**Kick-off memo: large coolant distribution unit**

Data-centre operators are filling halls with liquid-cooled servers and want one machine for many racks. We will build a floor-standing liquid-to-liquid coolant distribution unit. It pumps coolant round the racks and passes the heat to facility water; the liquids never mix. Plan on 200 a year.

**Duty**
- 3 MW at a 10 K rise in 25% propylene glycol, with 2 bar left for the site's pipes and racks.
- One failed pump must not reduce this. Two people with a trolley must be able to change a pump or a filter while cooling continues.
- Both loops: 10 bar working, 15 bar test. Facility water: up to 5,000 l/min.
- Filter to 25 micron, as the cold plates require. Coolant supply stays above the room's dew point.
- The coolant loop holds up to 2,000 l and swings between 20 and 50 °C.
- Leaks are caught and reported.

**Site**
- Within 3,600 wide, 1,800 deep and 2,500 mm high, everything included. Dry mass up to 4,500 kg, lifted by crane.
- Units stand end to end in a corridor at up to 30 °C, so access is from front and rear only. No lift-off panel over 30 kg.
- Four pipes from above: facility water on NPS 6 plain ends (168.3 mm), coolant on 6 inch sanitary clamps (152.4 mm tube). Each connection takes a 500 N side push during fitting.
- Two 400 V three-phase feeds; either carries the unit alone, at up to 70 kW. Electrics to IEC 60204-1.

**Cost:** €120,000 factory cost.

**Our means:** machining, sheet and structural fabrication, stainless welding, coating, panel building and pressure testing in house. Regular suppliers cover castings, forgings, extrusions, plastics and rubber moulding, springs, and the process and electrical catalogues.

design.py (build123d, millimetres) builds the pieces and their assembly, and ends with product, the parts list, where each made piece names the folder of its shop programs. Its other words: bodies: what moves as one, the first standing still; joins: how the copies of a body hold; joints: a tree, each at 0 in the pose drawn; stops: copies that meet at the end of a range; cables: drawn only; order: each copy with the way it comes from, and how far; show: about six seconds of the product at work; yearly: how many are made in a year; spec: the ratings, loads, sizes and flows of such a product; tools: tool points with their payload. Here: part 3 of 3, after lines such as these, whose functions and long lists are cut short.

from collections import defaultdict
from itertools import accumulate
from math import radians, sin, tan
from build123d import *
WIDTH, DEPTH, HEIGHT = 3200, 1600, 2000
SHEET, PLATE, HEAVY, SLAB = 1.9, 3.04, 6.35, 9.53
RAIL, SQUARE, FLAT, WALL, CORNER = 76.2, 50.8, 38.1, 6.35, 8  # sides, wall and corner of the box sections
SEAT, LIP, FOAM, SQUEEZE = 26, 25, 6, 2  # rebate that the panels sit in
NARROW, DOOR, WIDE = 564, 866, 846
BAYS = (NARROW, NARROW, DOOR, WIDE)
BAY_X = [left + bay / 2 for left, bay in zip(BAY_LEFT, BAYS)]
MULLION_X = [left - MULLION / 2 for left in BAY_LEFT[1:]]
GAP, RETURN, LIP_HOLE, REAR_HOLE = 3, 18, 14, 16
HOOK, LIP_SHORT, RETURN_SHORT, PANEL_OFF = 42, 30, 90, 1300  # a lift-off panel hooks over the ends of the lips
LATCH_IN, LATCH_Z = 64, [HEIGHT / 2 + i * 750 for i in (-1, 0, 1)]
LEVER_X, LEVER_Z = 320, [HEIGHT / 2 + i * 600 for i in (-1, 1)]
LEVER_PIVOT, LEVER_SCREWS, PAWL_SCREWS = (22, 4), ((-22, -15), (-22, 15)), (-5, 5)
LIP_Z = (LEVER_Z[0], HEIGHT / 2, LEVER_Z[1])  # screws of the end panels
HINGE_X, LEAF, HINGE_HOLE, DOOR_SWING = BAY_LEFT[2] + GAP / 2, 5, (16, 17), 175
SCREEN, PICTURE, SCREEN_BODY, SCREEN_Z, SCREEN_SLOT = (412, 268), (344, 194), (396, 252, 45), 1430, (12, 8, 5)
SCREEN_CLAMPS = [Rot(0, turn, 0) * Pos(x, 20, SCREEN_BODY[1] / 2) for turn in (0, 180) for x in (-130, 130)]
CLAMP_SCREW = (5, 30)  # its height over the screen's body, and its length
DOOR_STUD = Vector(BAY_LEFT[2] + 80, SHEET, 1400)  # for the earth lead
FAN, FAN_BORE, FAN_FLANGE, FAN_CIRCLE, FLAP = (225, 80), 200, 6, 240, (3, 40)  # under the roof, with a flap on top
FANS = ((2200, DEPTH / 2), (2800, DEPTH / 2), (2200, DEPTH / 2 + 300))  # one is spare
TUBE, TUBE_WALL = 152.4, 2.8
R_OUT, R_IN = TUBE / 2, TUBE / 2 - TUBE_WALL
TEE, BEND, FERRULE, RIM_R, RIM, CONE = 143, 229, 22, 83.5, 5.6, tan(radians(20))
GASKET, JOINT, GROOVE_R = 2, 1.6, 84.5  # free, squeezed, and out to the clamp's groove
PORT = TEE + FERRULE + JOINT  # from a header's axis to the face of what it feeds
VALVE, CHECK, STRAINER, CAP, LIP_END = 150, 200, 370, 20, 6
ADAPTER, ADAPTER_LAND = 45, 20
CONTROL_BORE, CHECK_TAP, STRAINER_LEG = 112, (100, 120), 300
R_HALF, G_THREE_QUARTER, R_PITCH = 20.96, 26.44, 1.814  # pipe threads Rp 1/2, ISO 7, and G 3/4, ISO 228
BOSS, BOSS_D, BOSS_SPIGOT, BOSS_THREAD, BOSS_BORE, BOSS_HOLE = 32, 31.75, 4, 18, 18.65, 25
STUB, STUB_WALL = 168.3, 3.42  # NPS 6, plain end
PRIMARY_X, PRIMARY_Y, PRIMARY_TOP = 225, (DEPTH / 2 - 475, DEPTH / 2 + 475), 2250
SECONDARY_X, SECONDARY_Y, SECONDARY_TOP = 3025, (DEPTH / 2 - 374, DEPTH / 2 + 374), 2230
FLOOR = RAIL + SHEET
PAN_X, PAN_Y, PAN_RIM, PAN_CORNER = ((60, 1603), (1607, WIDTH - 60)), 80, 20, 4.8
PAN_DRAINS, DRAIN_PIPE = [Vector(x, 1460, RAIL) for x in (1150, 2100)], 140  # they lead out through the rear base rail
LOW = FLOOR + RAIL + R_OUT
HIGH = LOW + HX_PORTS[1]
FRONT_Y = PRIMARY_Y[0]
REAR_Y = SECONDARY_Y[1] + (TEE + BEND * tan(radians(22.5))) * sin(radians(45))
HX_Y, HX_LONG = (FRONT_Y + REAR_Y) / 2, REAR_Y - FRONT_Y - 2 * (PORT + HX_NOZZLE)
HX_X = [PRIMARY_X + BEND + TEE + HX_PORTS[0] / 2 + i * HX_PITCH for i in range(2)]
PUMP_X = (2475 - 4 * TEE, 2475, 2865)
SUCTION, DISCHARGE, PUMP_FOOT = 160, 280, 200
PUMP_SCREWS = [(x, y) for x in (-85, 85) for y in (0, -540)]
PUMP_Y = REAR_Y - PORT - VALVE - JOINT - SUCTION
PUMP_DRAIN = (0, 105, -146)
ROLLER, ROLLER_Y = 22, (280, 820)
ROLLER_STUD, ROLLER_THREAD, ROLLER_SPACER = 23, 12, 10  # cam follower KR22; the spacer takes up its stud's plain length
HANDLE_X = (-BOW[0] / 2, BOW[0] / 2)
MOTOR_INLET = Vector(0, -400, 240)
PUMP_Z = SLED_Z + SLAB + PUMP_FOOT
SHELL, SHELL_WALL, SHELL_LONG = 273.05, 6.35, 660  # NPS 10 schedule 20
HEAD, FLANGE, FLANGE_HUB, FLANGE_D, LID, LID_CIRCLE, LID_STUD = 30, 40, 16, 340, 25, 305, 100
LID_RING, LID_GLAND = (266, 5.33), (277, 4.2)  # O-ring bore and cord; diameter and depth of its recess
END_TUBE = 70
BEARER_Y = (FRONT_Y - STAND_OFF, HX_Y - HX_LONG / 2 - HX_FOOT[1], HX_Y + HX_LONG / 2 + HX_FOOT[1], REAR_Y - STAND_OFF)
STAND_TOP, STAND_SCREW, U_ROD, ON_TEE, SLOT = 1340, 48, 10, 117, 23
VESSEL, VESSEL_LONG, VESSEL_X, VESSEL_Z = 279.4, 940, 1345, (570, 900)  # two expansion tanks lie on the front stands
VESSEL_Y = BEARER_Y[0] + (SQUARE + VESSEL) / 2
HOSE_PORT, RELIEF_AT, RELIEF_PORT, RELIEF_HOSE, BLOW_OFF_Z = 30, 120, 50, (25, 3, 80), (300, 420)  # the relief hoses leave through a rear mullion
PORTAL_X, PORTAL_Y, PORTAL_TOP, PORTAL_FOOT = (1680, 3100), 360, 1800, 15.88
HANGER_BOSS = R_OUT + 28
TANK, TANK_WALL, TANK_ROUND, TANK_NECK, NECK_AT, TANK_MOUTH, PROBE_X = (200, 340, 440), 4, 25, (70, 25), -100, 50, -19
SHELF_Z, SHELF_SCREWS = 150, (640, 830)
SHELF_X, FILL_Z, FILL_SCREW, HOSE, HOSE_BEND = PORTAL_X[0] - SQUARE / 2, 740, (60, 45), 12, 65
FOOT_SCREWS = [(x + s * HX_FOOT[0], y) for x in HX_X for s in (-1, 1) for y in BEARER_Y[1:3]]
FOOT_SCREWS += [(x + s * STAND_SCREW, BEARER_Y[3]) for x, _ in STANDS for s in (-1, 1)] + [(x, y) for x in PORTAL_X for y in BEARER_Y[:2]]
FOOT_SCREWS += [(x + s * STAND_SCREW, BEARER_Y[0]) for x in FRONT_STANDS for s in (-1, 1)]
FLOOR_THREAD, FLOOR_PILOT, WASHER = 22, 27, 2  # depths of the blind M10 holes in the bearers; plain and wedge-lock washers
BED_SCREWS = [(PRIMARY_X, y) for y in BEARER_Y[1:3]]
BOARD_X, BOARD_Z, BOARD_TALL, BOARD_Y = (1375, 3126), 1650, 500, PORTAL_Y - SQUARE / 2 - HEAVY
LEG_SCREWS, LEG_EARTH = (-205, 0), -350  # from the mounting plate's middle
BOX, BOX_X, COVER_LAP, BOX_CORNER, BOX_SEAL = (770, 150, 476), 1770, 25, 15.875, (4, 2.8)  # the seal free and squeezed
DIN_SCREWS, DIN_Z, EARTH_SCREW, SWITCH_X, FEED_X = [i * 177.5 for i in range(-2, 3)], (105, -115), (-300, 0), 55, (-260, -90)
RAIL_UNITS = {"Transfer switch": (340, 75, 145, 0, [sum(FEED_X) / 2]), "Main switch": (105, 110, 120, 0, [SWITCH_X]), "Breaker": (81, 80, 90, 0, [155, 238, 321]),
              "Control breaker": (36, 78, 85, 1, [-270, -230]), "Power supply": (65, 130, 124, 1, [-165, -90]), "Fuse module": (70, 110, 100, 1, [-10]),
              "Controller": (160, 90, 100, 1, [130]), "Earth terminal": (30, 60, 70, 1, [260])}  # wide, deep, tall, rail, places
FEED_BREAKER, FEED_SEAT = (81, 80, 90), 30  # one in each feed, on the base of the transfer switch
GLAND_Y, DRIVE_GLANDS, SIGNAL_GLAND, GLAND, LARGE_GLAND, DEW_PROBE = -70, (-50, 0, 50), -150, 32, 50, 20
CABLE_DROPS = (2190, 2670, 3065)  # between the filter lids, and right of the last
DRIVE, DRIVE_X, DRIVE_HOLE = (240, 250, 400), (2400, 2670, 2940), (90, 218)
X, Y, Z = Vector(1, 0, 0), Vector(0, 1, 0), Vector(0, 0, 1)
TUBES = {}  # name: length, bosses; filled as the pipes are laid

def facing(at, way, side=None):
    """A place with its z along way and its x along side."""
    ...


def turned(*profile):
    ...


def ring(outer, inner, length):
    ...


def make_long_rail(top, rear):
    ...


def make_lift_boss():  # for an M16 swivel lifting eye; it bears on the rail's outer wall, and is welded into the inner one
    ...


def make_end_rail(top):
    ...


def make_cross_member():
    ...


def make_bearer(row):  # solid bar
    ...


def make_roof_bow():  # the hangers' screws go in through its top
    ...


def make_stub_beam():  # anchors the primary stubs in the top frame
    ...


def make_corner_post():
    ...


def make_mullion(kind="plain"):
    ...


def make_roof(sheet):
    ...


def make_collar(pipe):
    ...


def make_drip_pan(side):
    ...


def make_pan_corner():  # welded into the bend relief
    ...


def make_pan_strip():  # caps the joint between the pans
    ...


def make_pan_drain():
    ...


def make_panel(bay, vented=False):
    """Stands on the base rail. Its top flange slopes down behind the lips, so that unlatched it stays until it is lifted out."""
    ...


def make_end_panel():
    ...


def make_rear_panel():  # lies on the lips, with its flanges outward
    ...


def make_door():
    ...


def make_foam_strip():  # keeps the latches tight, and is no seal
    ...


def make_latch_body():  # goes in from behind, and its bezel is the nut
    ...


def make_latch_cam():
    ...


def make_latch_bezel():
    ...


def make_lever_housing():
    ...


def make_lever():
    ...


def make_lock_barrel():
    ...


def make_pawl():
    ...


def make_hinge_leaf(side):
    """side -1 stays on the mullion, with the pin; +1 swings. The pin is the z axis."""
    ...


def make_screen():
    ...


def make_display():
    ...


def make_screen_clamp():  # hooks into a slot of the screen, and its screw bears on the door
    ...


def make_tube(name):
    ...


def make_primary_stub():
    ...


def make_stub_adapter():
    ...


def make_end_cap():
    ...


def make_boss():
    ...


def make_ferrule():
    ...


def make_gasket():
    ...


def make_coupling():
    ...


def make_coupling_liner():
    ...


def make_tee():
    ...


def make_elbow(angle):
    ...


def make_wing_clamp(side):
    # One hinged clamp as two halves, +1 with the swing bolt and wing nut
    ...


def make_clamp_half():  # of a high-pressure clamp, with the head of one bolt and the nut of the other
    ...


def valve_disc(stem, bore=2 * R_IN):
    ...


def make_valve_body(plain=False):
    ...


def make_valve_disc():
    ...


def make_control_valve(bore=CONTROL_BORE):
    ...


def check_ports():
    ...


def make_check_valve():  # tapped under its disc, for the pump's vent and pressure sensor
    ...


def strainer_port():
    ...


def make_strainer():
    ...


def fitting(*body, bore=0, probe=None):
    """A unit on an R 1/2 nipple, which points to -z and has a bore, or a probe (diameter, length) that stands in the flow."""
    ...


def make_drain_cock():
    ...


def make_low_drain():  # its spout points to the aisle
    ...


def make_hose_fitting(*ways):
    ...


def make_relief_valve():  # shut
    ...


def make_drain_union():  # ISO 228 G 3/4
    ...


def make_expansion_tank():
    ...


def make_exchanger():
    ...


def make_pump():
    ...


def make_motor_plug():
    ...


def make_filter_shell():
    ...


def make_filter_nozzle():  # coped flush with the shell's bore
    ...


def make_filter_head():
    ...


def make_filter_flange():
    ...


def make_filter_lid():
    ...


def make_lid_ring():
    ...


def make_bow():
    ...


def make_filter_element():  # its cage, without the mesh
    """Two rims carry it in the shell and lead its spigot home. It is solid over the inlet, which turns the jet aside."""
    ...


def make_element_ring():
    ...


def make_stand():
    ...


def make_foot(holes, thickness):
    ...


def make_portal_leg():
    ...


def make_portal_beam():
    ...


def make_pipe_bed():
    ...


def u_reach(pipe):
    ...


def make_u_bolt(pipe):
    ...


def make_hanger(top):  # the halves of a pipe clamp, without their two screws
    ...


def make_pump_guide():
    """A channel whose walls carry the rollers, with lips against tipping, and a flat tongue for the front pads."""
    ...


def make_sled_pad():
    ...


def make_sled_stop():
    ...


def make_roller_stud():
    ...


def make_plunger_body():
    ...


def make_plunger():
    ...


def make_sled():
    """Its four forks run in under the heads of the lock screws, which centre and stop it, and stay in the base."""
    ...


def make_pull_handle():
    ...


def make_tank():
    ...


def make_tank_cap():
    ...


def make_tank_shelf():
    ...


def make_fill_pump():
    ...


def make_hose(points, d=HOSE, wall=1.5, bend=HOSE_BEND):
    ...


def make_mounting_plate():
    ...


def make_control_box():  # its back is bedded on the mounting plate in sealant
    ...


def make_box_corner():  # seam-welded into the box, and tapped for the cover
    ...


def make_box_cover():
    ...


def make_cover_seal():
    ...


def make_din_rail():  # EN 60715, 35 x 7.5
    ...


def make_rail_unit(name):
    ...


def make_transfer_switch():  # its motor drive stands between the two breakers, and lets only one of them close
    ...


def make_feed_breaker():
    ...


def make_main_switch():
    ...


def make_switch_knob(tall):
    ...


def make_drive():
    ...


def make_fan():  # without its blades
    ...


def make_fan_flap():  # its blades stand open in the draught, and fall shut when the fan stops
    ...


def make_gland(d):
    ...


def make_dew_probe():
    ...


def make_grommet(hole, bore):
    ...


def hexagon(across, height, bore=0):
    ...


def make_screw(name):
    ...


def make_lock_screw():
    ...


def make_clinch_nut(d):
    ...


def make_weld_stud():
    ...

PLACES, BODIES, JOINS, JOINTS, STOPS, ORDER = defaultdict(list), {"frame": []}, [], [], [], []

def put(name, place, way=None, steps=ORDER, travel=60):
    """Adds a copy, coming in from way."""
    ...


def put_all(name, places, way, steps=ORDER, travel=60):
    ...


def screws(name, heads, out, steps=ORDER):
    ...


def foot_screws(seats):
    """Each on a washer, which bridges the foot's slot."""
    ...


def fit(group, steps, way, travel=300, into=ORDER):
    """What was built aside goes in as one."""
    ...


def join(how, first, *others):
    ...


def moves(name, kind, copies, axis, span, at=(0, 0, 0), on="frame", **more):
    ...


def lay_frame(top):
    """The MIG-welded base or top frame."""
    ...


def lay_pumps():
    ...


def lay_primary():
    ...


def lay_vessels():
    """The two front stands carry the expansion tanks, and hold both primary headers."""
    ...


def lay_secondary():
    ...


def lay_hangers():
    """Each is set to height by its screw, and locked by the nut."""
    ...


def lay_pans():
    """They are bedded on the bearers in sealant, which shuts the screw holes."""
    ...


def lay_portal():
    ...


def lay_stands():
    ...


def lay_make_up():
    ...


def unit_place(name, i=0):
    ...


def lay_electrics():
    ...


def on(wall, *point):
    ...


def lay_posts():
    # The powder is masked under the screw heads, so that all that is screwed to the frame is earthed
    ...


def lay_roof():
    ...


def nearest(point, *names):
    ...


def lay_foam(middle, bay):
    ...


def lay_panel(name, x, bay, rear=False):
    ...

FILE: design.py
def lay_door():
    steps, middle = [], Vector(BAY_X[2], 0, HEIGHT / 2)
    lay_foam(Pos(middle), DOOR)
    copies = [put("Door", Pos(middle), -Y, steps), *screws("Earth stud", [DOOR_STUD], Y, steps)]
    join("weld", *copies)
    copies += screws("Stud nut", [DOOR_STUD + Y], Y, steps)
    holes = [Vector(HINGE_X, 0, z + s * HINGE_HOLE[1]) for z in LATCH_Z for s in (-1, 1)]
    nuts = [put("Hinge nut", facing(at + (HINGE_HOLE[0], SHEET, 0), Y)) for at in holes]
    steps.append({"put": nuts, "path": [[0, 5, 0], [30, 0, 0], [0, 30, 0]]})
    join("press", copies[0], *nuts)
    screen = Pos(BAY_X[2], 0, SCREEN_Z)
    unit = [put("Touchscreen", screen), put("Display", screen)]
    steps.append({"put": unit, "from": -Y, "travel": 60})
    clamps = [put("Screen clamp", screen * place, Plane(place).z_dir, steps, 20) for place in SCREEN_CLAMPS]
    join("clamp", unit[0], *clamps)  # they hook into its slots
    heads = [on(screen * place, 0, SHEET + CLAMP_SCREW[1] - place.position.Y, CLAMP_SCREW[0]) for place in SCREEN_CLAMPS]
    copies += nuts + unit + clamps + screws("Clamp screw", heads, Y, steps)
    levers, pawls = {}, []
    for i, z in enumerate(LEVER_Z, 1):
        place = Pos(BAY_X[2] + LEVER_X, 0, z)
        latch = [put("Lever housing", place), put("Lever", place), put("Lock barrel", place * facing((-18, -4, 0), -Y, X))]
        steps.append({"put": latch, "from": -Y, "travel": 50})
        copies += latch[:1] + screws("Housing screw", [on(place, x, SHEET, a) for x, a in LEVER_SCREWS], Y, steps)
        pawl = [put("Pawl", place * facing((LEVER_PIVOT[0], SEAT + PLATE, 0), Y, X), Y, pawls)]
        pawl += screws("Pawl screw", [on(place, LEVER_PIVOT[0], SEAT + PLATE + HEAVY, a) for a in PAWL_SCREWS], Y, pawls)
        levers[moves(f"lever {i}", "hinge", latch[1:] + pawl, Z, 60, on(place, *LEVER_PIVOT, 0), "door", holds_by=latch[:2])] = 60
    fit("door", steps, -Y, 100)
    for z in LATCH_Z:
        leaves = [put(name, Pos(HINGE_X, -LEAF, z)) for name in ("Fixed leaf", "Door leaf")]
        ORDER.append({"put": leaves, "from": -Y, "travel": 30})
        copies.append(leaves[1])
    screws("Hinge screw", [at - (HINGE_HOLE[0], LEAF, 0) for at in holes], -Y)
    copies += screws("Hinge screw", [at + (HINGE_HOLE[0], -LEAF, 0) for at in holes], -Y)
    ORDER.extend(pawls)
    moves("door", "hinge", copies, -Z, DOOR_SWING, (HINGE_X, -LEAF, HEIGHT / 2), after=levers, holds_by="hand")
    return {**levers, "door": 110}


LONG_WALLS = [Pos(), Pos(WIDTH, DEPTH, 0) * Rot(0, 0, 180)]
END_WALLS = [Pos(0, DEPTH, 0) * Rot(0, 0, -90), Pos(WIDTH, 0, 0) * Rot(0, 0, 90)]
STUB_LONG = PRIMARY_TOP - (HIGH + BEND + 2 * FERRULE + 2 * VALVE + 3 * JOINT + ADAPTER)
TANK_X, FILL_X = SHELF_X - PLATE - 1 - TANK[0] / 2, PUMP_X[0] - TEE - END_TUBE - CAP - 30
NECK_Y = PORTAL_Y + NECK_AT

SUCTION_HOSE = [(TANK_X, NECK_Y, SHELF_Z + 30), (TANK_X, NECK_Y, FILL_Z - 70), (FILL_X - 135, NECK_Y - 70, FILL_Z),
                (FILL_X - 135, NECK_Y - 170, FILL_Z), (FILL_X, NECK_Y - 170, FILL_Z), (FILL_X, PORTAL_Y - 65, FILL_Z)]
TANK_MOUTH_AT = Vector(TANK_X, NECK_Y, SHELF_Z + PLATE + TANK[2] + TANK_NECK[1])
PORT_X, RELIEF_X = VESSEL_X + HOSE_PORT, PRIMARY_X + R_OUT + BOSS + RELIEF_PORT
FILL_HOSE = [(FILL_X, PORTAL_Y + 65, FILL_Z), (FILL_X, 505, FILL_Z), (FILL_X, 505, 1020), (PORT_X, VESSEL_Y, 1020), (PORT_X, VESSEL_Y, VESSEL_Z[1] + 20)]
TANK_HOSE = [(PORT_X, VESSEL_Y, VESSEL_Z[0] - 20), (PORT_X, VESSEL_Y, 122), (FILL_X, 470, 122), (FILL_X, 950, 122),
             (FILL_X, 1150, PUMP_Z), (FILL_X, REAR_Y - 20, PUMP_Z)]
UNION = [Vector(MULLION_X[0], DEPTH - PLATE - 15, z) for z in BLOW_OFF_Z]
BLOW_OFF = [[(RELIEF_X, PRIMARY_Y[1], LOW + BEND + RELIEF_AT - 25), (RELIEF_X, PRIMARY_Y[1], UNION[0].Z),
             (RELIEF_X, 1470, UNION[0].Z), (UNION[0].X, 1470, UNION[0].Z), UNION[0]],
            [(UNION[1].X, REAR_Y, HIGH - 25), (UNION[1].X, REAR_Y, UNION[1].Z), UNION[1]]]
FRAME_EARTH = Vector(PORTAL_X[0], PORTAL_Y - SQUARE / 2, BOARD_Z + LEG_EARTH)
FREE_PUMP = []

lay_frame(top=False)
lay_pans()
put_all("Exchanger", [Pos(x, HX_Y, (LOW + HIGH) / 2) for x in HX_X], Z)
foot_screws([(x, y, FLOOR + SLAB) for x, y in FOOT_SCREWS[:8]])
put("Pipe bed", Pos(PRIMARY_X, 0, FLOOR + RAIL / 2), Z)
screws("Bed screw", [(x, y, FLOOR + WALL) for x, y in BED_SCREWS], Z)
lay_portal()
lay_stands()
lay_pumps()
lay_primary()
lay_vessels()
lay_secondary()
lay_hangers()
lay_make_up()
lay_electrics()
lay_posts()
for x in BAY_X[:2]:
    lay_panel("Narrow panel", x, NARROW)
open_panel, open_door = lay_panel("Wide panel", BAY_X[3], WIDE), lay_door()
lay_roof()
open_rear = [lay_panel(name, BAY_X[i], BAYS[i], rear=True) for name, i in (("Vent panel", 3), ("Wide vent panel", 2))]
for x in BAY_X[:2]:
    put("Rear panel", Pos(x, DEPTH - SEAT, HEIGHT / 2), Y)
    screws("Frame screw", [(x + s * (NARROW / 2 - REAR_HOLE), DEPTH - SEAT + SHEET, z) for s in (-1, 1) for z in LIP_Z], Y)
# A pump is locked off, shut in and drained; its suction side is undone from the rear aisle, and it rolls out at the front onto a trolley
for i, (free, front, rear) in enumerate(zip(FREE_PUMP, (open_door, open_panel, open_panel), (open_rear[1], open_rear[0], open_rear[0])), 1):
    moves(f"pump {i}", "slide", BODIES[f"pump {i}"], -Y, 1200, (PUMP_X[i - 1], PUMP_Y, PUMP_Z), comes_out=True, after={**front, **rear, **free})


# ---- Wiring

def cable(d, finish, *points, end="frame", carried=1):
    """Straight from point to point, with rounded corners. So many of its last points are carried by the body at its end."""
    points, through, body = [Vector(point) for point in points], [], ["frame"] * (len(points) - carried) + [end] * carried
    for i, (a, b) in enumerate(zip(points, points[1:])):
        way, corner = (b - a).normalized(), min(0.4 * (b - a).length, 5 * d)
        last = i == len(points) - 2
        through += [(body[i], a + way * corner if i else a, way), (body[i + 1], b if last else b - way * corner, way)]
    CABLES.append({"d": d, "finish": finish + " rubber", "through": through})


def in_box(x, z, y=GLAND_Y):
    return Vector(BOX_X + x, BOARD_Y + y, BOARD_Z + z)


def terminal(name, i, lead, side, rise):
    """The terminal on top (side 1) of or under a rail unit, and the point where its wire turns."""
    at = unit_place(name, i) + (lead, -35, side * RAIL_UNITS[name][2] / 2)
    return [at, at + Z * side * 10, at + (0, -10, side * rise)]


def lay_wiring():
    wall, earth = BOX[0] / 2, in_box(*EARTH_SCREW, -SHEET - 4)
    for x in FEED_X:  # each feed ends on its own breaker
        lead = x - sum(FEED_X) / 2
        cable(32, "black", in_box(x, HEIGHT + 4 - BOARD_Z), in_box(x, 280), in_box(x, DIN_Z[0] + FEED_BREAKER[2] / 2))
        cable(9, "green", *terminal("Transfer switch", 0, lead - 60, 1, 25), in_box(-360, 205, -35), in_box(-360, 0), earth - Y * 30, earth)
    cable(9, "green", earth, earth - Y * 30, *terminal("Earth terminal", 0, 0, 1, 55)[::-1])
    cable(24, "black", *terminal("Transfer switch", 0, 120, -1, 30), *terminal("Main switch", 0, 0, -1, 40)[::-1])
    for i, (z, drive, pump, gap) in enumerate(zip(DRIVE_GLANDS, DRIVE_X, PUMP_X, CABLE_DROPS)):
        cable(12, "black", *terminal("Main switch", 0, 25 * (1 - i), 1, 25 + 14 * i), *terminal("Breaker", i, 0, 1, 40 + 14 * i)[::-1])
        top, run = Vector(drive, BOARD_Y + GLAND_Y, BOARD_Z + DRIVE[2] / 2), wall + 100 - 20 * i
        over = [in_box(run, DRIVE[2] / 2 + 55 + 20 * i), top + Z * (55 + 20 * i)]
        cable(18, "black", *terminal("Breaker", i, 0, -1, max(20, 60 - z)), in_box(wall - 30, z), in_box(wall, z), in_box(run, z), *over, top)
        foot, plug = Vector(drive, 150, BOARD_Z - DRIVE[2] / 2), Vector(pump, PUMP_Y, PUMP_Z + 150) + MOTOR_INLET
        cable(20, "orange", foot, foot - Z * 25, (gap, 150, 1380), (gap, 150, 920), plug + Z * 200, plug, end=f"plug {i + 1}")
    for i in range(2):  # either supply carries the control alone
        for lead, colour in ((-8, "red"), (8, "blue")):
            cable(4, "black", *terminal("Main switch", 0, lead - 35, 1, 20), in_box(lead - 20, 185, -100), in_box(lead - 20, -30, -100),
                  *terminal("Control breaker", i, lead, 1, 40)[::-1])
            cable(4, "black", *terminal("Control breaker", i, lead, -1, 40 + 6 * i), *terminal("Power supply", i, lead - 12, -1, 20 + 6 * i)[::-1])
            cable(4, colour, *terminal("Power supply", i, lead, 1, 20 + 6 * i), *terminal("Fuse module", 0, lead + 30 * i - 15, 1, 32 + 6 * i)[::-1])
        cable(4, "green", *terminal("Power supply", i, 22, -1, 35), *terminal("Earth terminal", 0, -8, -1, 60)[::-1])
    for lead, colour in ((-8, "red"), (8, "blue")):
        cable(4, colour, *terminal("Fuse module", 0, lead + 18, -1, 25), *terminal("Controller", 0, lead - 60, -1, 25)[::-1])
    cable(5, "grey", *terminal("Controller", 0, 0, 1, 45), in_box(50 - wall, -20), in_box(30 - wall, 0), in_box(10 - wall, 0))

    way_out = [in_box(100, -215, -100), in_box(70 - wall, -215, -100)] + [in_box(x, SIGNAL_GLAND) for x in (50 - wall, -wall, -wall - 45)]
    trunk, fused = terminal("Controller", 0, 0, -1, 45) + way_out, terminal("Fuse module", 0, -15, -1, 45) + way_out[1:]
    over, down = [Vector(1300, 480, 1520)], [Vector(1330, 220, 1380)]
    bond = terminal("Earth terminal", 0, 0, -1, 65) + way_out + down
    cable(6, "green", *bond, (1480, 160, 1400), DOOR_STUD + Y * 70, DOOR_STUD + Y * 12, end="door")
    cable(9, "green", *bond, FRAME_EARTH - Y * 60, FRAME_EARTH - Y * 4)
    for x, y in FANS:
        barrel = Vector(x, y - FAN_BORE / 2 - 4, HEIGHT - FAN[1] / 2)
        cable(6, "grey", *fused, *over, (2050, 560, 1520), (2050, 560, 1890), (2050, barrel.Y - 50, 1890), barrel - (0, 50, 70), barrel - Y * 30, barrel)
    cable(5, "grey", *trunk, *down, (1450, NECK_Y, 950), TANK_MOUTH_AT + (PROBE_X - 20, 0, 80), TANK_MOUTH_AT + (PROBE_X, 0, 29))
    # Screen, fill pump and both actuators keep a fuse each, and are wired by way of the controller: data, a relay's contact, and the set points
    cable(7, "grey", *terminal("Fuse module", 0, -5, -1, 35), *terminal("Controller", 0, -30, -1, 35)[::-1])
    slack = [(1380, 210, 1150), (1420, 120, 1150), (1420, 120, 1330)]  # hangs in a loop at the hinge, and is tied to the door
    cable(7, "grey", *trunk, *down, *slack, (1620, 120, 1330), (1620, SCREEN_BODY[2], 1330), end="door", carried=3)
    cable(6, "grey", *trunk, *down, (1450, 300, 950), (1500, PORTAL_Y, FILL_Z), (SHELF_X - PLATE - 90, PORTAL_Y, FILL_Z))
    for z in (1550, 1700):  # the two actuators
        cable(6, "grey", *trunk, *over, (450, FRONT_Y + 220, z), (PRIMARY_X + 75, FRONT_Y + 220, z))
    for x in DRIVE_X:  # control bus
        cable(6, "grey", *trunk, *over, (x, 440, 1430), (x, 380, 1385), (x, 260, 1385), (x, 260, BOARD_Z - DRIVE[2] / 2))
    for name, tall in (("Sensor", 68), ("Flow sensor", 80)):
        for place in PLACES[name]:
            tip, near = on(place, 0, 0, tall), on(place, 0, 0, tall + 25)
            drop = near + (X * 160 if HX_Y < near.Y < REAR_Y - PORT and near.Z < HIGH else Y * -130)
            way = down + [(near.X, 220, near.Z + 60)] if near.Y < HX_Y - HX_LONG / 2 else over + [(drop.X, drop.Y, 1520), drop]
            cable(5, "grey", *trunk, *way, near, tip)
    for left, right in PAN_X:  # leak ropes
        corners = [(x, y, FLOOR + 3) for x, y in ((left + 20, PAN_Y + 10), (left + 20, DEPTH - PAN_Y - 20), (right - 20, DEPTH - PAN_Y - 20))]
        cable(6, "yellow", *trunk, *down, (1400, PAN_Y + 10, 200), corners[0][:2] + (200,), *corners)


CABLES = []
lay_wiring()
SCREWS = {"Frame screw": "ISO7380 M6x12", "Foot screw": "ISO4017 M10x30", "Bed screw": "ISO4762 M10x20", "Hanger screw": "ISO4762 M10x140",
          "Pump screw": "ISO7380 M10x30", "Cover screw": "ISO7380 M6x16",
          "Lid bolt": "ISO4017 M12x45", "Leg screw": "ISO4017 M6x16", "Device screw": "ISO7380 M6x10", "Earth screw": "ISO4017 M6x10",
          "Sheet screw": "TAPPING 4.8x13", "Pawl screw": "ISO7045 M4x12", "Housing screw": "ISO7045 M4x6", "Hinge screw": "ISO10642 M5x10",
          "Handle screw": "ISO7380 M6x20", "Fan screw": "ISO7380 M4x20", "Clamp screw": f"ISO7045 M4x{CLAMP_SCREW[1]}"}


def copies(name, shape=None):
    shape = shape or (make_tube(name) if name in TUBES else make_screw(SCREWS[name]))
    return [place * shape for place in PLACES[name]]


if __name__ == "__main__":
    assembly = Compound(children=[
        *copies("Front base rail", make_long_rail(top=False, rear=False)),  # Front base rail
        *copies("Rear base rail", make_long_rail(top=False, rear=True)),  # Rear base rail
        *copies("End base rail", make_end_rail(top=False)),  # End base rail
        *copies("Lift boss", make_lift_boss()),  # Lift boss
        *copies("Cross member", make_cross_member()),  # Cross member
        *copies("First bearer", make_bearer(0)),  # First bearer
        *copies("Second bearer", make_bearer(1)),  # Second bearer
        *copies("Third bearer", make_bearer(2)),  # Third bearer
        *copies("Fourth bearer", make_bearer(3)),  # Fourth bearer
        *copies("Front top rail", make_long_rail(top=True, rear=False)),  # Front top rail
        *copies("Rear top rail", make_long_rail(top=True, rear=True)),  # Rear top rail
        *copies("End top rail", make_end_rail(top=True)),  # End top rail
        *copies("Roof bow", make_roof_bow()),  # Roof bow
        *copies("Stub beam", make_stub_beam()),  # Stub beam
        *copies("Corner post", make_corner_post()),  # Corner post
        *copies("Mullion", make_mullion()),  # Mullion
        *copies("Hinge mullion", make_mullion("hinge")),  # Hinge mullion
        *copies("End mullion", make_mullion("end")),  # End mullion
        *copies("Drain mullion", make_mullion("drain")),  # Drain mullion
        *copies("Left roof", make_roof(0)),  # Left roof
        *copies("Middle roof", make_roof(1)),  # Middle roof
        *copies("Right roof", make_roof(2)),  # Right roof
        *copies("Primary collar", make_collar(STUB)),  # Primary collar
        *copies("Secondary collar", make_collar(TUBE)),  # Secondary collar
        *copies("Left pan", make_drip_pan(0)),  # Left pan
        *copies("Right pan", make_drip_pan(1)),  # Right pan
        *copies("Pan corner", make_pan_corner()),  # Pan corner
        *copies("Pan strip", make_pan_strip()),  # Pan strip
        *copies("Pan drain", make_pan_drain()),  # Pan drain
        *copies("Drain pipe", ring(R_HALF, 16, DRAIN_PIPE)),  # Drain pipe
        *copies("Narrow panel", make_panel(NARROW)),  # Narrow panel
        *copies("Wide panel", make_panel(WIDE)),  # Wide panel
        *copies("Rear panel", make_rear_panel()),  # Rear panel
        *copies("Vent panel", make_panel(WIDE, vented=True)),  # Vent panel
        *copies("Wide vent panel", make_panel(DOOR, vented=True)),  # Wide vent panel
        *copies("End panel", make_end_panel()),  # End panel
        *copies("Door", make_door()),  # Door
        *copies("Foam strip", make_foam_strip()),  # Foam strip
        *copies("Latch body", make_latch_body()),  # Latch body
        *copies("Latch cam", make_latch_cam()),  # Latch cam
        *copies("Latch bezel", make_latch_bezel()),  # Latch bezel
        *copies("Lever housing", make_lever_housing()),  # Lever housing
        *copies("Lever", make_lever()),  # Lever
        *copies("Lock barrel", make_lock_barrel()),  # Lock barrel
        *copies("Pawl", make_pawl()),  # Pawl
        *copies("Fixed leaf", make_hinge_leaf(-1)),  # Fixed leaf
        *copies("Door leaf", make_hinge_leaf(1)),  # Door leaf
        *copies("Touchscreen", make_screen()),  # Touchscreen
        *copies("Display", make_display()),  # Display
        *copies("Screen clamp", make_screen_clamp()),  # Screen clamp
        *copies("Exchanger link"),  # Exchanger link
        *copies("Drain link"),  # Drain link
        *copies("Slip tube"),  # Slip tube
        *copies("Primary run"),  # Primary run
        *copies("Primary riser"),  # Primary riser
        *copies("End tube"),  # End tube
        *copies("Pump link"),  # Pump link
        *copies("Discharge link"),  # Discharge link
        *copies("Header link"),  # Header link
        *copies("Return riser"),  # Return riser
        *copies("Return run"),  # Return run
        *copies("Supply riser"),  # Supply riser
        *copies("Supply run"),  # Supply run
        *copies("Secondary stub"),  # Secondary stub
        *copies("Filter nozzle", make_filter_nozzle()),  # Filter nozzle
        *copies("Primary stub", make_primary_stub()),  # Primary stub
        *copies("Stub adapter", make_stub_adapter()),  # Stub adapter
        *copies("End cap", make_end_cap()),  # End cap
        *copies("Boss", make_boss()),  # Boss
        *copies("Ferrule", make_ferrule()),  # Ferrule
        *copies("Tee", make_tee()),  # Tee
        *copies("Elbow", make_elbow(90)),  # Elbow
        *copies("Half elbow", make_elbow(45)),  # Half elbow
        *copies("Gasket", make_gasket()),  # Gasket
        *copies("Clamp half", make_clamp_half()),  # Clamp half
        *copies("Clamp jaw", make_wing_clamp(1)),  # Clamp jaw
        *copies("Clamp back", make_wing_clamp(-1)),  # Clamp back
        *copies("Valve body", make_valve_body()),  # Valve body
        *copies("Suction valve", make_valve_body(plain=True)),  # Suction valve
        *copies("Coupling", make_coupling()),  # Coupling
        *copies("Coupling liner", make_coupling_liner()),  # Coupling liner
        *copies("Valve disc", make_valve_disc()),  # Valve disc
        *copies("Control valve", make_control_valve()),  # Control valve
        *copies("Control disc", valve_disc(139.95, CONTROL_BORE)),  # Control disc
        *copies("Throttle valve", make_control_valve(2 * R_IN)),  # Throttle valve
        *copies("Throttle disc", valve_disc(139.95)),  # Throttle disc
        *copies("Check valve", make_check_valve()),  # Check valve
        *copies("Strainer", make_strainer()),  # Strainer
        *copies("Sensor", fitting((11, 2), (11, 55), (6, 55), (6, 68), probe=(6, 60))),  # Sensor
        *copies("Flow sensor", fitting((12, 2), (12, 25), (25, 25), (25, 80), probe=(12, 53))),  # Flow sensor
        *copies("Air vent", fitting((12, 2), (12, 18), (22, 18), (22, 70), (5, 70), (5, 82), bore=8)),  # Air vent
        *copies("Relief valve", make_relief_valve()),  # Relief valve
        *copies("Primary relief hose", make_hose(BLOW_OFF[0], *RELIEF_HOSE)),  # Primary relief hose
        *copies("Secondary relief hose", make_hose(BLOW_OFF[1], *RELIEF_HOSE)),  # Secondary relief hose
        *copies("Drain union", make_drain_union()),  # Drain union
        *copies("Drain union nut", hexagon(32, 6, G_THREE_QUARTER)),  # Drain union nut
        *copies("Drain cock", make_drain_cock()),  # Drain cock
        *copies("Low drain", make_low_drain()),  # Low drain
        *copies("Plug", fitting((12, 2), (12, 12), bore=10)),  # Plug
        *copies("Hose elbow", make_hose_fitting(X)),  # Hose elbow
        *copies("Tank valve", make_hose_fitting(X, -X)),  # Tank valve
        *copies("Expansion tank", make_expansion_tank()),  # Expansion tank
        *copies("Exchanger", make_exchanger()),  # Exchanger
        *copies("Pump", make_pump()),  # Pump
        *copies("Motor plug", make_motor_plug()),  # Motor plug
        *copies("Filter shell", make_filter_shell()),  # Filter shell
        *copies("Filter head", make_filter_head()),  # Filter head

        *copies("Filter flange", make_filter_flange()),  # Filter flange
        *copies("Filter lid", make_filter_lid()),  # Filter lid

        *copies("Lid ring", make_lid_ring()),  # Lid ring
        *copies("Lid handle", make_bow()),  # Lid handle
        *copies("Lid stud", turned((0, -LID_STUD), (6, -LID_STUD), (6, 0), (0, 0))),  # Lid stud
        *copies("Lid nut", hexagon(18, 10.8, 12)),  # Lid nut
        *copies("Filter element", make_filter_element()),  # Filter element
        *copies("Element ring", make_element_ring()),  # Element ring
        *copies("Stand", make_stand()),  # Stand
        *copies("Stand foot", make_foot((-STAND_SCREW, STAND_SCREW), SLAB)),  # Stand foot
        *copies("Portal leg", make_portal_leg()),  # Portal leg
        *copies("Portal beam", make_portal_beam()),  # Portal beam
        *copies("Portal foot", make_foot([y - PORTAL_Y for y in BEARER_Y[:2]], PORTAL_FOOT)),  # Portal foot
        *copies("Pipe bed", make_pipe_bed()),  # Pipe bed
        *copies("Pipe U bolt", make_u_bolt(TUBE)),  # Pipe U bolt
        *copies("Filter U bolt", make_u_bolt(SHELL)),  # Filter U bolt
        *copies("Vessel U bolt", make_u_bolt(VESSEL)),  # Vessel U bolt
        *copies("Stub U bolt", make_u_bolt(STUB)),  # Stub U bolt
        *copies("Hanger top", make_hanger(top=True)),  # Hanger top
        *copies("Hanger strap", make_hanger(top=False)),  # Hanger strap
        *copies("Pump guide", make_pump_guide()),  # Pump guide
        *copies("Sled pad", make_sled_pad()),  # Sled pad
        *copies("Sled stop", make_sled_stop()),  # Sled stop
        *copies("Roller stud", make_roller_stud()),  # Roller stud
        *copies("Roller", Pos(Z * 0.65) * ring(ROLLER, 12.1, 12)),  # Roller
        *copies("Roller spacer", ring(20, 10.2, ROLLER_SPACER)),  # Roller spacer
        *copies("Roller nut", hexagon(16, 5, 10)),  # Roller nut
        *copies("Plunger body", make_plunger_body()),  # Plunger body
        *copies("Plunger", make_plunger()),  # Plunger
        *copies("Sled", make_sled()),  # Sled
        *copies("Pull handle", make_pull_handle()),  # Pull handle
        *copies("Tank", make_tank()),  # Tank
        *copies("Tank cap", make_tank_cap()),  # Tank cap
        *copies("Level probe", turned((0, -430), (4, -430), (4, 0), (6, 0), (6, 25), (0, 25))),  # Level probe
        *copies("Tank shelf", make_tank_shelf()),  # Tank shelf
        *copies("Fill pump", make_fill_pump()),  # Fill pump
        *copies("Suction hose", make_hose(SUCTION_HOSE)),  # Suction hose
        *copies("Fill hose", make_hose(FILL_HOSE)),  # Fill hose
        *copies("Link hose", Pos(PORT_X, VESSEL_Y, VESSEL_Z[0] + 20) * ring(HOSE, HOSE - 3, VESSEL_Z[1] - VESSEL_Z[0] - 40)),  # Link hose
        *copies("Tank hose", make_hose(TANK_HOSE)),  # Tank hose
        *copies("Mounting plate", make_mounting_plate()),  # Mounting plate
        *copies("Control box", make_control_box()),  # Control box
        *copies("Box corner", make_box_corner()),  # Box corner
        *copies("Box cover", make_box_cover()),  # Box cover
        *copies("Cover seal", make_cover_seal()),  # Cover seal
        *copies("Switch bezel", make_grommet(56, 49)),  # Switch bezel
        *copies("DIN rail", make_din_rail()),  # DIN rail
        *copies("Transfer switch", make_transfer_switch()),  # Transfer switch
        *copies("Feed breaker", make_feed_breaker()),  # Feed breaker
        *copies("Main switch", make_main_switch()),  # Main switch
        *copies("Switch knob", make_switch_knob(48)),  # Switch knob
        *copies("Breaker", make_rail_unit("Breaker")),  # Breaker
        *copies("Control breaker", make_rail_unit("Control breaker")),  # Control breaker
        *copies("Power supply", make_rail_unit("Power supply")),  # Power supply
        *copies("Fuse module", make_rail_unit("Fuse module")),  # Fuse module
        *copies("Controller", make_rail_unit("Controller")),  # Controller
        *copies("Earth terminal", make_rail_unit("Earth terminal")),  # Earth terminal
        *copies("Drive", make_drive()),  # Drive
        *copies("Isolator knob", make_switch_knob(5)),  # Isolator knob
        *copies("Fan", make_fan()),  # Fan
        *copies("Fan flap", make_fan_flap()),  # Fan flap
        *copies("Dew probe", make_dew_probe()),  # Dew probe
        *copies("Dew probe nut", hexagon(24, 6, DEW_PROBE)),  # Dew probe nut
        *copies("Large gland", make_gland(LARGE_GLAND)),  # Large gland
        *copies("Large gland nut", hexagon(60, 6, LARGE_GLAND)),  # Large gland nut
        *copies("Gland", make_gland(GLAND)),  # Gland
        *copies("Gland nut", hexagon(38, 6, GLAND)),  # Gland nut
        *copies("Grommet", make_grommet(50, 34)),  # Grommet
        *copies("Nut", hexagon(16, 8.4, 10)),  # Nut
        *copies("Lock nut", hexagon(16, 11.4, 10)),  # Lock nut
        *copies("Fan nut", hexagon(7, 5, 4)),  # Fan nut
        *copies("Stud nut", hexagon(10, 7, 6)),  # Stud nut
        *copies("Clinch nut", make_clinch_nut(6)),  # Clinch nut
        *copies("Hinge nut", make_clinch_nut(5)),  # Hinge nut
        *copies("Washer", ring(20, 10.5, WASHER)),  # Washer
        *copies("Lock washer", ring(16.6, 10.7, WASHER)),  # Lock washer
        *copies("Earth stud", make_weld_stud()),  # Earth stud
        *copies("Frame screw"),  # Frame screw
        *copies("Foot screw"),  # Foot screw
        *copies("Bed screw"),  # Bed screw
        *copies("Hanger screw"),  # Hanger screw
        *copies("Cover screw"),  # Cover screw
        *copies("Lock screw", make_lock_screw()),  # Lock screw
        *copies("Pump screw"),  # Pump screw
        *copies("Lid bolt"),  # Lid bolt
        *copies("Leg screw"),  # Leg screw
        *copies("Device screw"),  # Device screw
        *copies("Earth screw"),  # Earth screw
        *copies("Sheet screw"),  # Sheet screw
        *copies("Pawl screw"),  # Pawl screw
        *copies("Fan screw"),  # Fan screw
        *copies("Clamp screw"),  # Clamp screw
        *copies("Housing screw"),  # Housing screw
        *copies("Hinge screw"),  # Hinge screw
        *copies("Handle screw"),  # Handle screw
    ])

BLACK, STAINLESS = "#1d1d1f paint", "stainless steel"
MADE = {("mild steel S235", BLACK): ["Front base rail", "Rear base rail", "End base rail", "Cross member", "First bearer", "Second bearer", "Third bearer",
                                     "Fourth bearer", "Front top rail", "Rear top rail", "End top rail", "Roof bow", "Stand", "Stand foot", "Portal leg",
                                     "Portal beam", "Portal foot", "Pipe bed", "Stub beam", "Lift boss"],
        ("steel DC01", BLACK): ["Corner post", "Mullion", "Hinge mullion", "End mullion", "Drain mullion", "Left roof", "Middle roof", "Right roof",
                                "Narrow panel", "Wide panel", "Rear panel", "Vent panel", "Wide vent panel", "End panel", "Door", "Tank shelf"],
        ("steel DC01", "light grey paint"): ["Control box", "Box cover"],
        ("mild steel S235", "light grey paint"): ["Mounting plate", "Box corner"],
        ("stainless steel 304", STAINLESS): ["Left pan", "Right pan", "Pan corner", "Pump guide", "Sled pad", "Sled stop", "Sled", "Pawl"],
        ("stainless steel 316", STAINLESS): [*TUBES, "Stub adapter", "End cap", "Boss", "Filter shell", "Filter head", "Filter flange", "Filter lid"],
        ("stainless steel 316", "#2c2c2e paint"): ["Primary stub"],
        ("rubber EPDM", "black rubber"): ["Primary collar", "Secondary collar"],
        ("HDPE", "white plastic"): ["Tank"]}


def bought(name, grams, finish=STAINLESS, material="stainless steel 316", **more):
    return {"bought": name, "grams": grams, "finish": finish, "material": material, **more}


def thread(d, pitch, start, end, male=True, x=0):
    return {"male": male, "d": d, "pitch": pitch, "from": [x, 0, start], "to": [x, 0, end]}


def tapped(d, pitch, mouths, depth):
    return [{"male": False, "d": d, "pitch": pitch, "from": at, "to": Vector(at) + depth} for at in mouths]


def legs(pipe):
    return [thread(U_ROD, 1.5, 40 - u_reach(pipe), -u_reach(pipe), x=s * (pipe + U_ROD) / 2) for s in (-1, 1)]


def female(ports):
    return [seat for at, way in ports for seat in tapped(R_HALF, R_PITCH, [at], way * 14)]


NIPPLE = [thread(R_HALF, R_PITCH, 2, -12)]
LATCH = "quarter-turn cam latch with ramped cam, detent, 90 degree stop and earthing teeth"
LEVER = "flush lever latch with lock, trigger catch, detent and 60 degree stop, 450 N"
HINGE, SWITCH = "surface hinge 52 x 55", "main switch 3-pole 400 V 125 A with detent and padlock handle"
TOUCH = "touchscreen display 15 in 24 V 18 W, resistive film, with LED backlight"
COUPLING = "axially restrained slip coupling clamp for 6 in tube, 16 bar, EPDM liner, float 2"
TRACK_ROLLER, PLUNGER = "stainless cam follower KR22, needle bearing, 5 kN", "spring index plunger M16 x 1.5, pin 10, stroke 12, with rest position"
TRANSFER = "class CB automatic transfer switch 400 V 125 A with two padlockable 3-pole circuit breakers and mains inlet terminals L1 L2 L3 PE"
INVERTER = "variable frequency drive IP55 400 V for 30 kW at 50 C, with padlockable isolator"
SMALL_HOSE, LARGE_HOSE = "braided EPDM hose 12 x 9, 16 bar, burst 64 bar", "braided EPDM hose 25 x 19, 16 bar, burst 64 bar"
ELEMENT = "pleated mesh filter element 25 micron 196 x 650 with centring rims, bail and EPDM O-ring, Cv 700"
HAND_VALVE = "butterfly valve 6 in, EPDM seat, notch-plate lever, Cv 1900"
CONTROL = "reduced-bore butterfly control valve 6 in with fail-open worm-gear actuator 24 V 20 W and limit switches, Cv 500"
THROTTLE = "butterfly valve 6 in, EPDM seat, with worm-gear actuator 24 V 20 W, handwheel and limit switches, Cv 1900"
pieces = {name: {"folder": name.lower().replace(" ", "_"), "material": material, "finish": finish} for (material, finish), names in MADE.items() for name in names}
pieces |= {name: {"bought": size, "finish": "blackened steel" if name in ("Frame screw", "Hinge screw") else STAINLESS} for name, size in SCREWS.items()}
pieces |= {
    "Nut": {"bought": "ISO4032 M10", "finish": STAINLESS}, "Clinch nut": {"bought": "CLINCH M6"}, "Hinge nut": {"bought": "CLINCH M5"},
    "Lock nut": {"bought": "ISO7040 M10", "finish": STAINLESS}, "Fan nut": {"bought": "ISO10511 M4"}, "Stud nut": {"bought": "ISO7040 M6"},
    "Roller nut": {"bought": "ISO4035 M10x1", "finish": STAINLESS}, "Lid nut": {"bought": "ISO4032 M12", "finish": STAINLESS},
    "Lid stud": {"bought": f"ROD M12x{LID_STUD}", "finish": STAINLESS}, "Washer": {"bought": "ISO7089 M10", "finish": STAINLESS},
    "Lid ring": {"bought": "ORING {}x{}".format(*LID_RING), "finish": "black rubber", "material": "rubber EPDM"},
    "Lock screw": bought("serrated hexagon flange screw M10 x 60", 50, threads=[thread(10, 1.5, -20, -60)]),
    "Roller stud": bought(TRACK_ROLLER, 25, material="stainless steel 420", threads=[thread(10, 1, ROLLER_THREAD - ROLLER_STUD, -ROLLER_STUD)]),
    "Roller": bought(TRACK_ROLLER, 22, material="stainless steel 420"),
    "Roller spacer": bought(f"spacer sleeve 10.2 x 20 x {ROLLER_SPACER}", 18, material="stainless steel 304"),
    "Plunger body": bought(PLUNGER, 35, material="stainless steel 304", threads=[thread(16, 1.5, 0, -17)]),
    "Plunger": bought(PLUNGER, 40, material="stainless steel 304"),
    "Pan strip": bought("EPDM channel profile 12 x 10", 80, "black rubber", "rubber EPDM"),
    "Pan drain": bought("weld-on drain elbow Rp 1/2", 180, threads=tapped(R_HALF, R_PITCH, [(0, 30, -RAIL / 2)], Y * -14)),
    "Drain pipe": bought("hose nipple R1/2 x 140", 150, threads=[thread(R_HALF, R_PITCH, 14, 0)]),
    "Lock washer": bought("wedge-lock washer pair M10", 2), "Earth stud": bought("weld stud M6 x 12", 3, "copper", "mild steel S235", threads=[thread(6, 1, 1, 12)]),
    "Foam strip": bought("self-adhesive soft EPDM foam tape 19 x 6, 4 kPa", 20, "black rubber", "foam"),
    "Latch body": bought(LATCH, 45, BLACK, "zinc", threads=[thread(22, 1.5, 4.5, -SHEET)]), "Latch cam": bought(LATCH, 60, "chrome", "zinc"),
    "Latch bezel": bought("bezel ring M22 x 1.5", 10, BLACK, "zinc", threads=[thread(22, 1.5, 0, 5, False)]),
    "Lever housing": bought(LEVER, 90, BLACK, "zinc", threads=tapped(4, 0.7, [(x, 0, z) for x, z in LEVER_SCREWS], Y * -6)),
    "Lever": bought(LEVER, 80, BLACK, "zinc", threads=tapped(4, 0.7, [(LEVER_PIVOT[0], SEAT + PLATE, z) for z in PAWL_SCREWS], Y * -9)),
    "Lock barrel": bought(LEVER, 10, "chrome", "zinc"),
    "Fixed leaf": bought(HINGE, 50, BLACK, "zinc"), "Door leaf": bought(HINGE, 40, BLACK, "zinc"),
    "Display": bought(TOUCH, 300, "#16233a plastic", "PET"),
    "Touchscreen": bought(TOUCH, 3000, "#0c0d12 plastic", "PC V0"),
    "Screen clamp": bought("screw clamp for panel mounting, supplied with the screen", 12, "zinc steel", "steel DC01",
                           threads=tapped(4, 0.7, [(0, SCREEN_SLOT[1] / 2, CLAMP_SCREW[0])], Y * -SCREEN_SLOT[1])),
    "Ferrule": bought("sanitary weld ferrule 6 in", 400), "Tee": bought("sanitary weld tee 6 in", 3600),
    "Elbow": bought("sanitary weld elbow 6 in 90 degrees", 3700), "Half elbow": bought("sanitary weld elbow 6 in 45 degrees", 1850),
    "Gasket": bought("sanitary clamp gasket 6 in EPDM", 15, "black rubber", "rubber EPDM"),
    "Clamp half": bought("bolted high-pressure sanitary clamp half 6 in, 20 bar, burst 60 bar", 520, material="stainless steel 304"),
    "Clamp jaw": bought("sanitary clamp segment 6 in with wing nut", 500, material="stainless steel 304"),
    "Clamp back": bought("sanitary clamp segment 6 in with hinge hook", 440, material="stainless steel 304"),
    "Valve body": bought(HAND_VALVE, 7000), "Suction valve": bought(HAND_VALVE, 6800), "Valve disc": bought(HAND_VALVE, 2200),
    "Coupling": bought(COUPLING, 2400, material="stainless steel 304"), "Coupling liner": bought(COUPLING, 330, "black rubber", "rubber EPDM"),
    "Control valve": bought(CONTROL, 14000), "Control disc": bought(CONTROL, 1150),
    "Throttle valve": bought(THROTTLE, 12000), "Throttle disc": bought(THROTTLE, 1800),
    "Check valve": bought("spring check valve 6 in, Cv 700", 7000, threads=female(check_ports())),
    "Strainer": bought("Y strainer 6 in, clamp ends, 0.5 mm basket, Cv 900", 11000, threads=female(strainer_port())),
    "Sensor": bought("pressure and temperature sensor 16 bar 24 V 0.5 W, R1/2", 150, threads=NIPPLE),
    "Flow sensor": bought("insertion flow sensor 24 V 2 W, R1/2", 400, threads=NIPPLE),
    "Air vent": bought("automatic air vent R1/2", 300, threads=NIPPLE), "Plug": bought("hexagon plug R1/2", 50, threads=NIPPLE),
    # Each circuit works at 10 bar at most, and its valves, joints and tanks are made for 16
    "Relief valve": bought("angle relief valve 12 bar R1/2, outlet for 25 hose", 500, threads=NIPPLE),
    "Primary relief hose": bought(LARGE_HOSE, 350, "black rubber", "rubber EPDM", flexible=True),
    "Secondary relief hose": bought(LARGE_HOSE, 400, "black rubber", "rubber EPDM", flexible=True),
    "Drain union": bought("bulkhead union G 3/4 for 25 hose", 140, threads=[thread(G_THREE_QUARTER, R_PITCH, 0, -18)]),
    "Drain union nut": bought("back nut G 3/4", 20, threads=[thread(G_THREE_QUARTER, R_PITCH, 0, 6, False)]),
    "Drain cock": bought("drain cock R1/2 with cap", 150, threads=NIPPLE), "Low drain": bought("angle drain cock R1/2 with cap", 150, threads=NIPPLE),
    "Hose elbow": bought("elbow R1/2 for 12 hose", 120, threads=NIPPLE),
    "Tank valve": bought("lockshield tank valve R1/2 with drain, on a tee for 12 hose", 200, threads=NIPPLE),
    "Expansion tank": bought("expansion tank 50 l 16 bar, EPDM bladder, Rp 1/2", 18000, "#b02018 paint", threads=female([((0, 0, 0), -Z)])),
    "Exchanger": bought("brazed plate heat exchanger 1750 kW, 260 plates, 6 in clamp ports, Cv 250", 585000),
    "Pump": bought("close-coupled centrifugal pump 2625 l/min 4.6 bar with motor 400 V 30 kW", 230000, "#27496d paint",
                   threads=tapped(10, 1.5, [(x, y, -PUMP_FOOT) for x, y in PUMP_SCREWS], Z * 22) + female([(PUMP_DRAIN, -Y)])),
    "Motor plug": bought("keyed motor connector IP67 400 V 63 A 3P+E with locking ring", 900, "red plastic", "PA6-GF30 V0"),
    "Hanger top": bought("pipe clamp half 152 with M10 boss, 3 kN", 260, material="stainless steel 304", threads=tapped(10, 1.5, [Z * HANGER_BOSS], Z * -22)),
    "Hanger strap": bought("pipe clamp half 152 with two screws, 3 kN", 240, material="stainless steel 304"),
    "Vessel U bolt": bought("U bolt M10 for 11 in tank", 530, threads=legs(VESSEL)), "Stub U bolt": bought("U bolt M10 for NPS 6 pipe", 360, threads=legs(STUB)),
    "Lid handle": bought("weld-on bow handle 120 x 55", 230),
    "Filter element": bought(ELEMENT, 5000), "Element ring": bought(ELEMENT, 5, "black rubber", "rubber EPDM"),
    "Pipe U bolt": bought("U bolt M10 for 6 in tube", 330, threads=legs(TUBE)), "Filter U bolt": bought("U bolt M10 for 10 in pipe", 520, threads=legs(SHELL)),
    "Pull handle": bought("bow handle 120 x 55, M6", 230, material="stainless steel 304", threads=tapped(6, 1, [(x, 0, 0) for x in HANDLE_X], Z * 14)),
    "Tank cap": bought("vented push-on cap 70 with hose port", 40, "black rubber", "rubber EPDM"),
    "Level probe": bought("level switch 24 V, stem 8 x 430", 90),
    "Fill pump": bought("diaphragm fill pump 24 V 60 W 4 l/min 6 bar with non-return valve, for 12 hose", 1800, "black plastic", "PP"),
    "Suction hose": bought("polyethylene hose 12 x 9", 40, "white plastic", "LDPE", flexible=True),
    "Fill hose": bought(SMALL_HOSE, 70, "black rubber", "rubber EPDM", flexible=True),
    "Link hose": bought(SMALL_HOSE, 30, "black rubber", "rubber EPDM", flexible=True),
    "Tank hose": bought(SMALL_HOSE, 150, "black rubber", "rubber EPDM", flexible=True),
    "Cover seal": bought("self-adhesive closed-cell EPDM foam tape 19 x 4", 30, "black rubber", "foam"),
    "Switch bezel": bought("IP65 sealing grommet 56 for a switch handle", 15, "black rubber", "rubber EPDM"),
    "Transfer switch": bought(TRANSFER, 3500, "grey plastic", "PA6-GF30 V0"), "Feed breaker": bought(TRANSFER, 700, "light grey plastic", "PA6-GF30 V0"),
    "Fuse module": bought("redundancy module 24 V with eight electronic fuses, 2 to 6 A", 400, "grey plastic", "PC V0"),
    "Dew probe": bought("humidity and dew point sensor 24 V 0.2 W, M20", 60, threads=[thread(DEW_PROBE, 1.5, 0, -10)]),
    "Dew probe nut": bought("gland nut M20", 3, "grey plastic", "PA6 V0", threads=[thread(DEW_PROBE, 1.5, 0, 6, False)]),
    "DIN rail": bought("DIN rail 35 x 7.5", 240, "zinc steel", "galvanised steel DX51D"),
    "Main switch": bought(SWITCH, 700, "grey plastic", "PA6-GF30 V0"), "Switch knob": bought(SWITCH, 60, "red plastic", "PA6-GF30 V0"),
    "Breaker": bought("circuit breaker 3-pole 400 V 63 A", 600, "light grey plastic", "PA6-GF30 V0"),
    "Control breaker": bought("circuit breaker 2-pole 400 V 4 A", 250, "light grey plastic", "PA6-GF30 V0"),
    "Power supply": bought("enclosed power supply 400 V to 24 V 480 W, short-circuit proof", 900, "grey plastic", "PC V0"),
    "Controller": bought("programmable controller 24 V 10 W with 5 A relay outputs, Modbus TCP", 500, "dark grey plastic", "PC V0"),
    "Earth terminal": bought("earth terminal block 35 mm2", 150, "green plastic", "PA6 V0"),
    "Drive": bought(INVERTER, 23000, "dark grey plastic", "PC-ABS V0"), "Isolator knob": bought(INVERTER, 40, "red plastic", "PA6-GF30 V0"),
    "Fan flap": bought("gravity back-draught flap 200", 300, "black plastic", "PA6 V0"),
    "Fan": bought("fan 225 x 80 24 V 55 W 640 CFM 120 Pa with finger guards", 2100, "black plastic", "PA6-GF30 V0"),
    "Large gland": bought("cable gland M50", 90, "grey plastic", "PA6 V0", threads=[thread(LARGE_GLAND, 1.5, 0, -10)]),
    "Large gland nut": bought("gland nut M50", 15, "grey plastic", "PA6 V0", threads=[thread(LARGE_GLAND, 1.5, 0, 6, False)]),
    "Gland": bought("cable gland M32", 35, "grey plastic", "PA6 V0", threads=[thread(GLAND, 1.5, 0, -10)]),
    "Gland nut": bought("gland nut M32", 6, "grey plastic", "PA6 V0", threads=[thread(GLAND, 1.5, 0, 6, False)]),
    "Grommet": bought("cable grommet 50", 10, "black rubber", "rubber EPDM")}
unlatch = {name: angle for name, angle in (open_door | open_panel).items() if name.startswith(("lever", "latch"))}

product = {
    "name": "Coolant distribution unit", "yearly": 200, "pieces": pieces, "bodies": BODIES, "joins": JOINS,
    "joints": sorted(JOINTS, key=lambda joint: joint["on"] != "frame"), "stops": STOPS, "cables": CABLES, "order": ORDER,
    "show": [{"light": True, "seconds": 0.6}, {"move": unlatch, "seconds": 0.6},
             {"move": {"door": 110, "wide panel-1": PANEL_OFF}, "seconds": 1.6}, {"move": {"control valve 1": 60, "valve 6": 90}, "seconds": 1.2},
             {"move": {"control valve 1": 0, "valve 6": 0}, "seconds": 0.8}, {"move": {"door": 0, "wide panel-1": 0}, "seconds": 1.2},
             {"move": dict.fromkeys(unlatch, 0), "seconds": 0.4}],
    "spec": {"size": [WIDTH, DEPTH, PRIMARY_TOP], "grams": 3950000, "volts": 400, "watts": 55000, "air": {"in": Y, "watts": 5000, "rise": 15},
             "mates": [[f"Primary stub-{i}", "NPS 6 plain end"] for i in (1, 2)]
             + [[nearest(Vector(SECONDARY_X, y, SECONDARY_TOP), "Ferrule"), "sanitary clamp 6 in"] for y in SECONDARY_Y],
             # What is swapped in service is one pump on its sled; its lock screws are slackened two turns and stay in the base
             "swap": {"pull": -Y, "grip": "Pull handle-2", "release": "release 2", "tools": True, "undo": [f"Lock screw-{i}" for i in range(5, 9)]},
             "loop": {"of": "PG25", "lpm": 5250, "bar": 10, "outside_bar": 2.5},
             "flows": [{"of": "PG25", "bar": 10, "lpm": 5250, "bore": 100, "open": {"valve 12": 0}, "shut": {"valve 12": 90},
                        "in": (SECONDARY_X, SECONDARY_Y[1], SECONDARY_TOP - 30), "out": (SECONDARY_X, SECONDARY_Y[0], SECONDARY_TOP - 30)},
                       {"of": "water", "bar": 10, "lpm": 5000, "bore": 100, "open": {"control valve 1": 0}, "shut": {"control valve 1": 90},
                        "in": (PRIMARY_X, PRIMARY_Y[1], PRIMARY_TOP - 30), "out": (PRIMARY_X, PRIMARY_Y[0], PRIMARY_TOP - 30)}],
             "loads": [{"in": "Filter shell-1", "bar": 10}, {"in": "Supply run-1", "bar": 10}]},
}
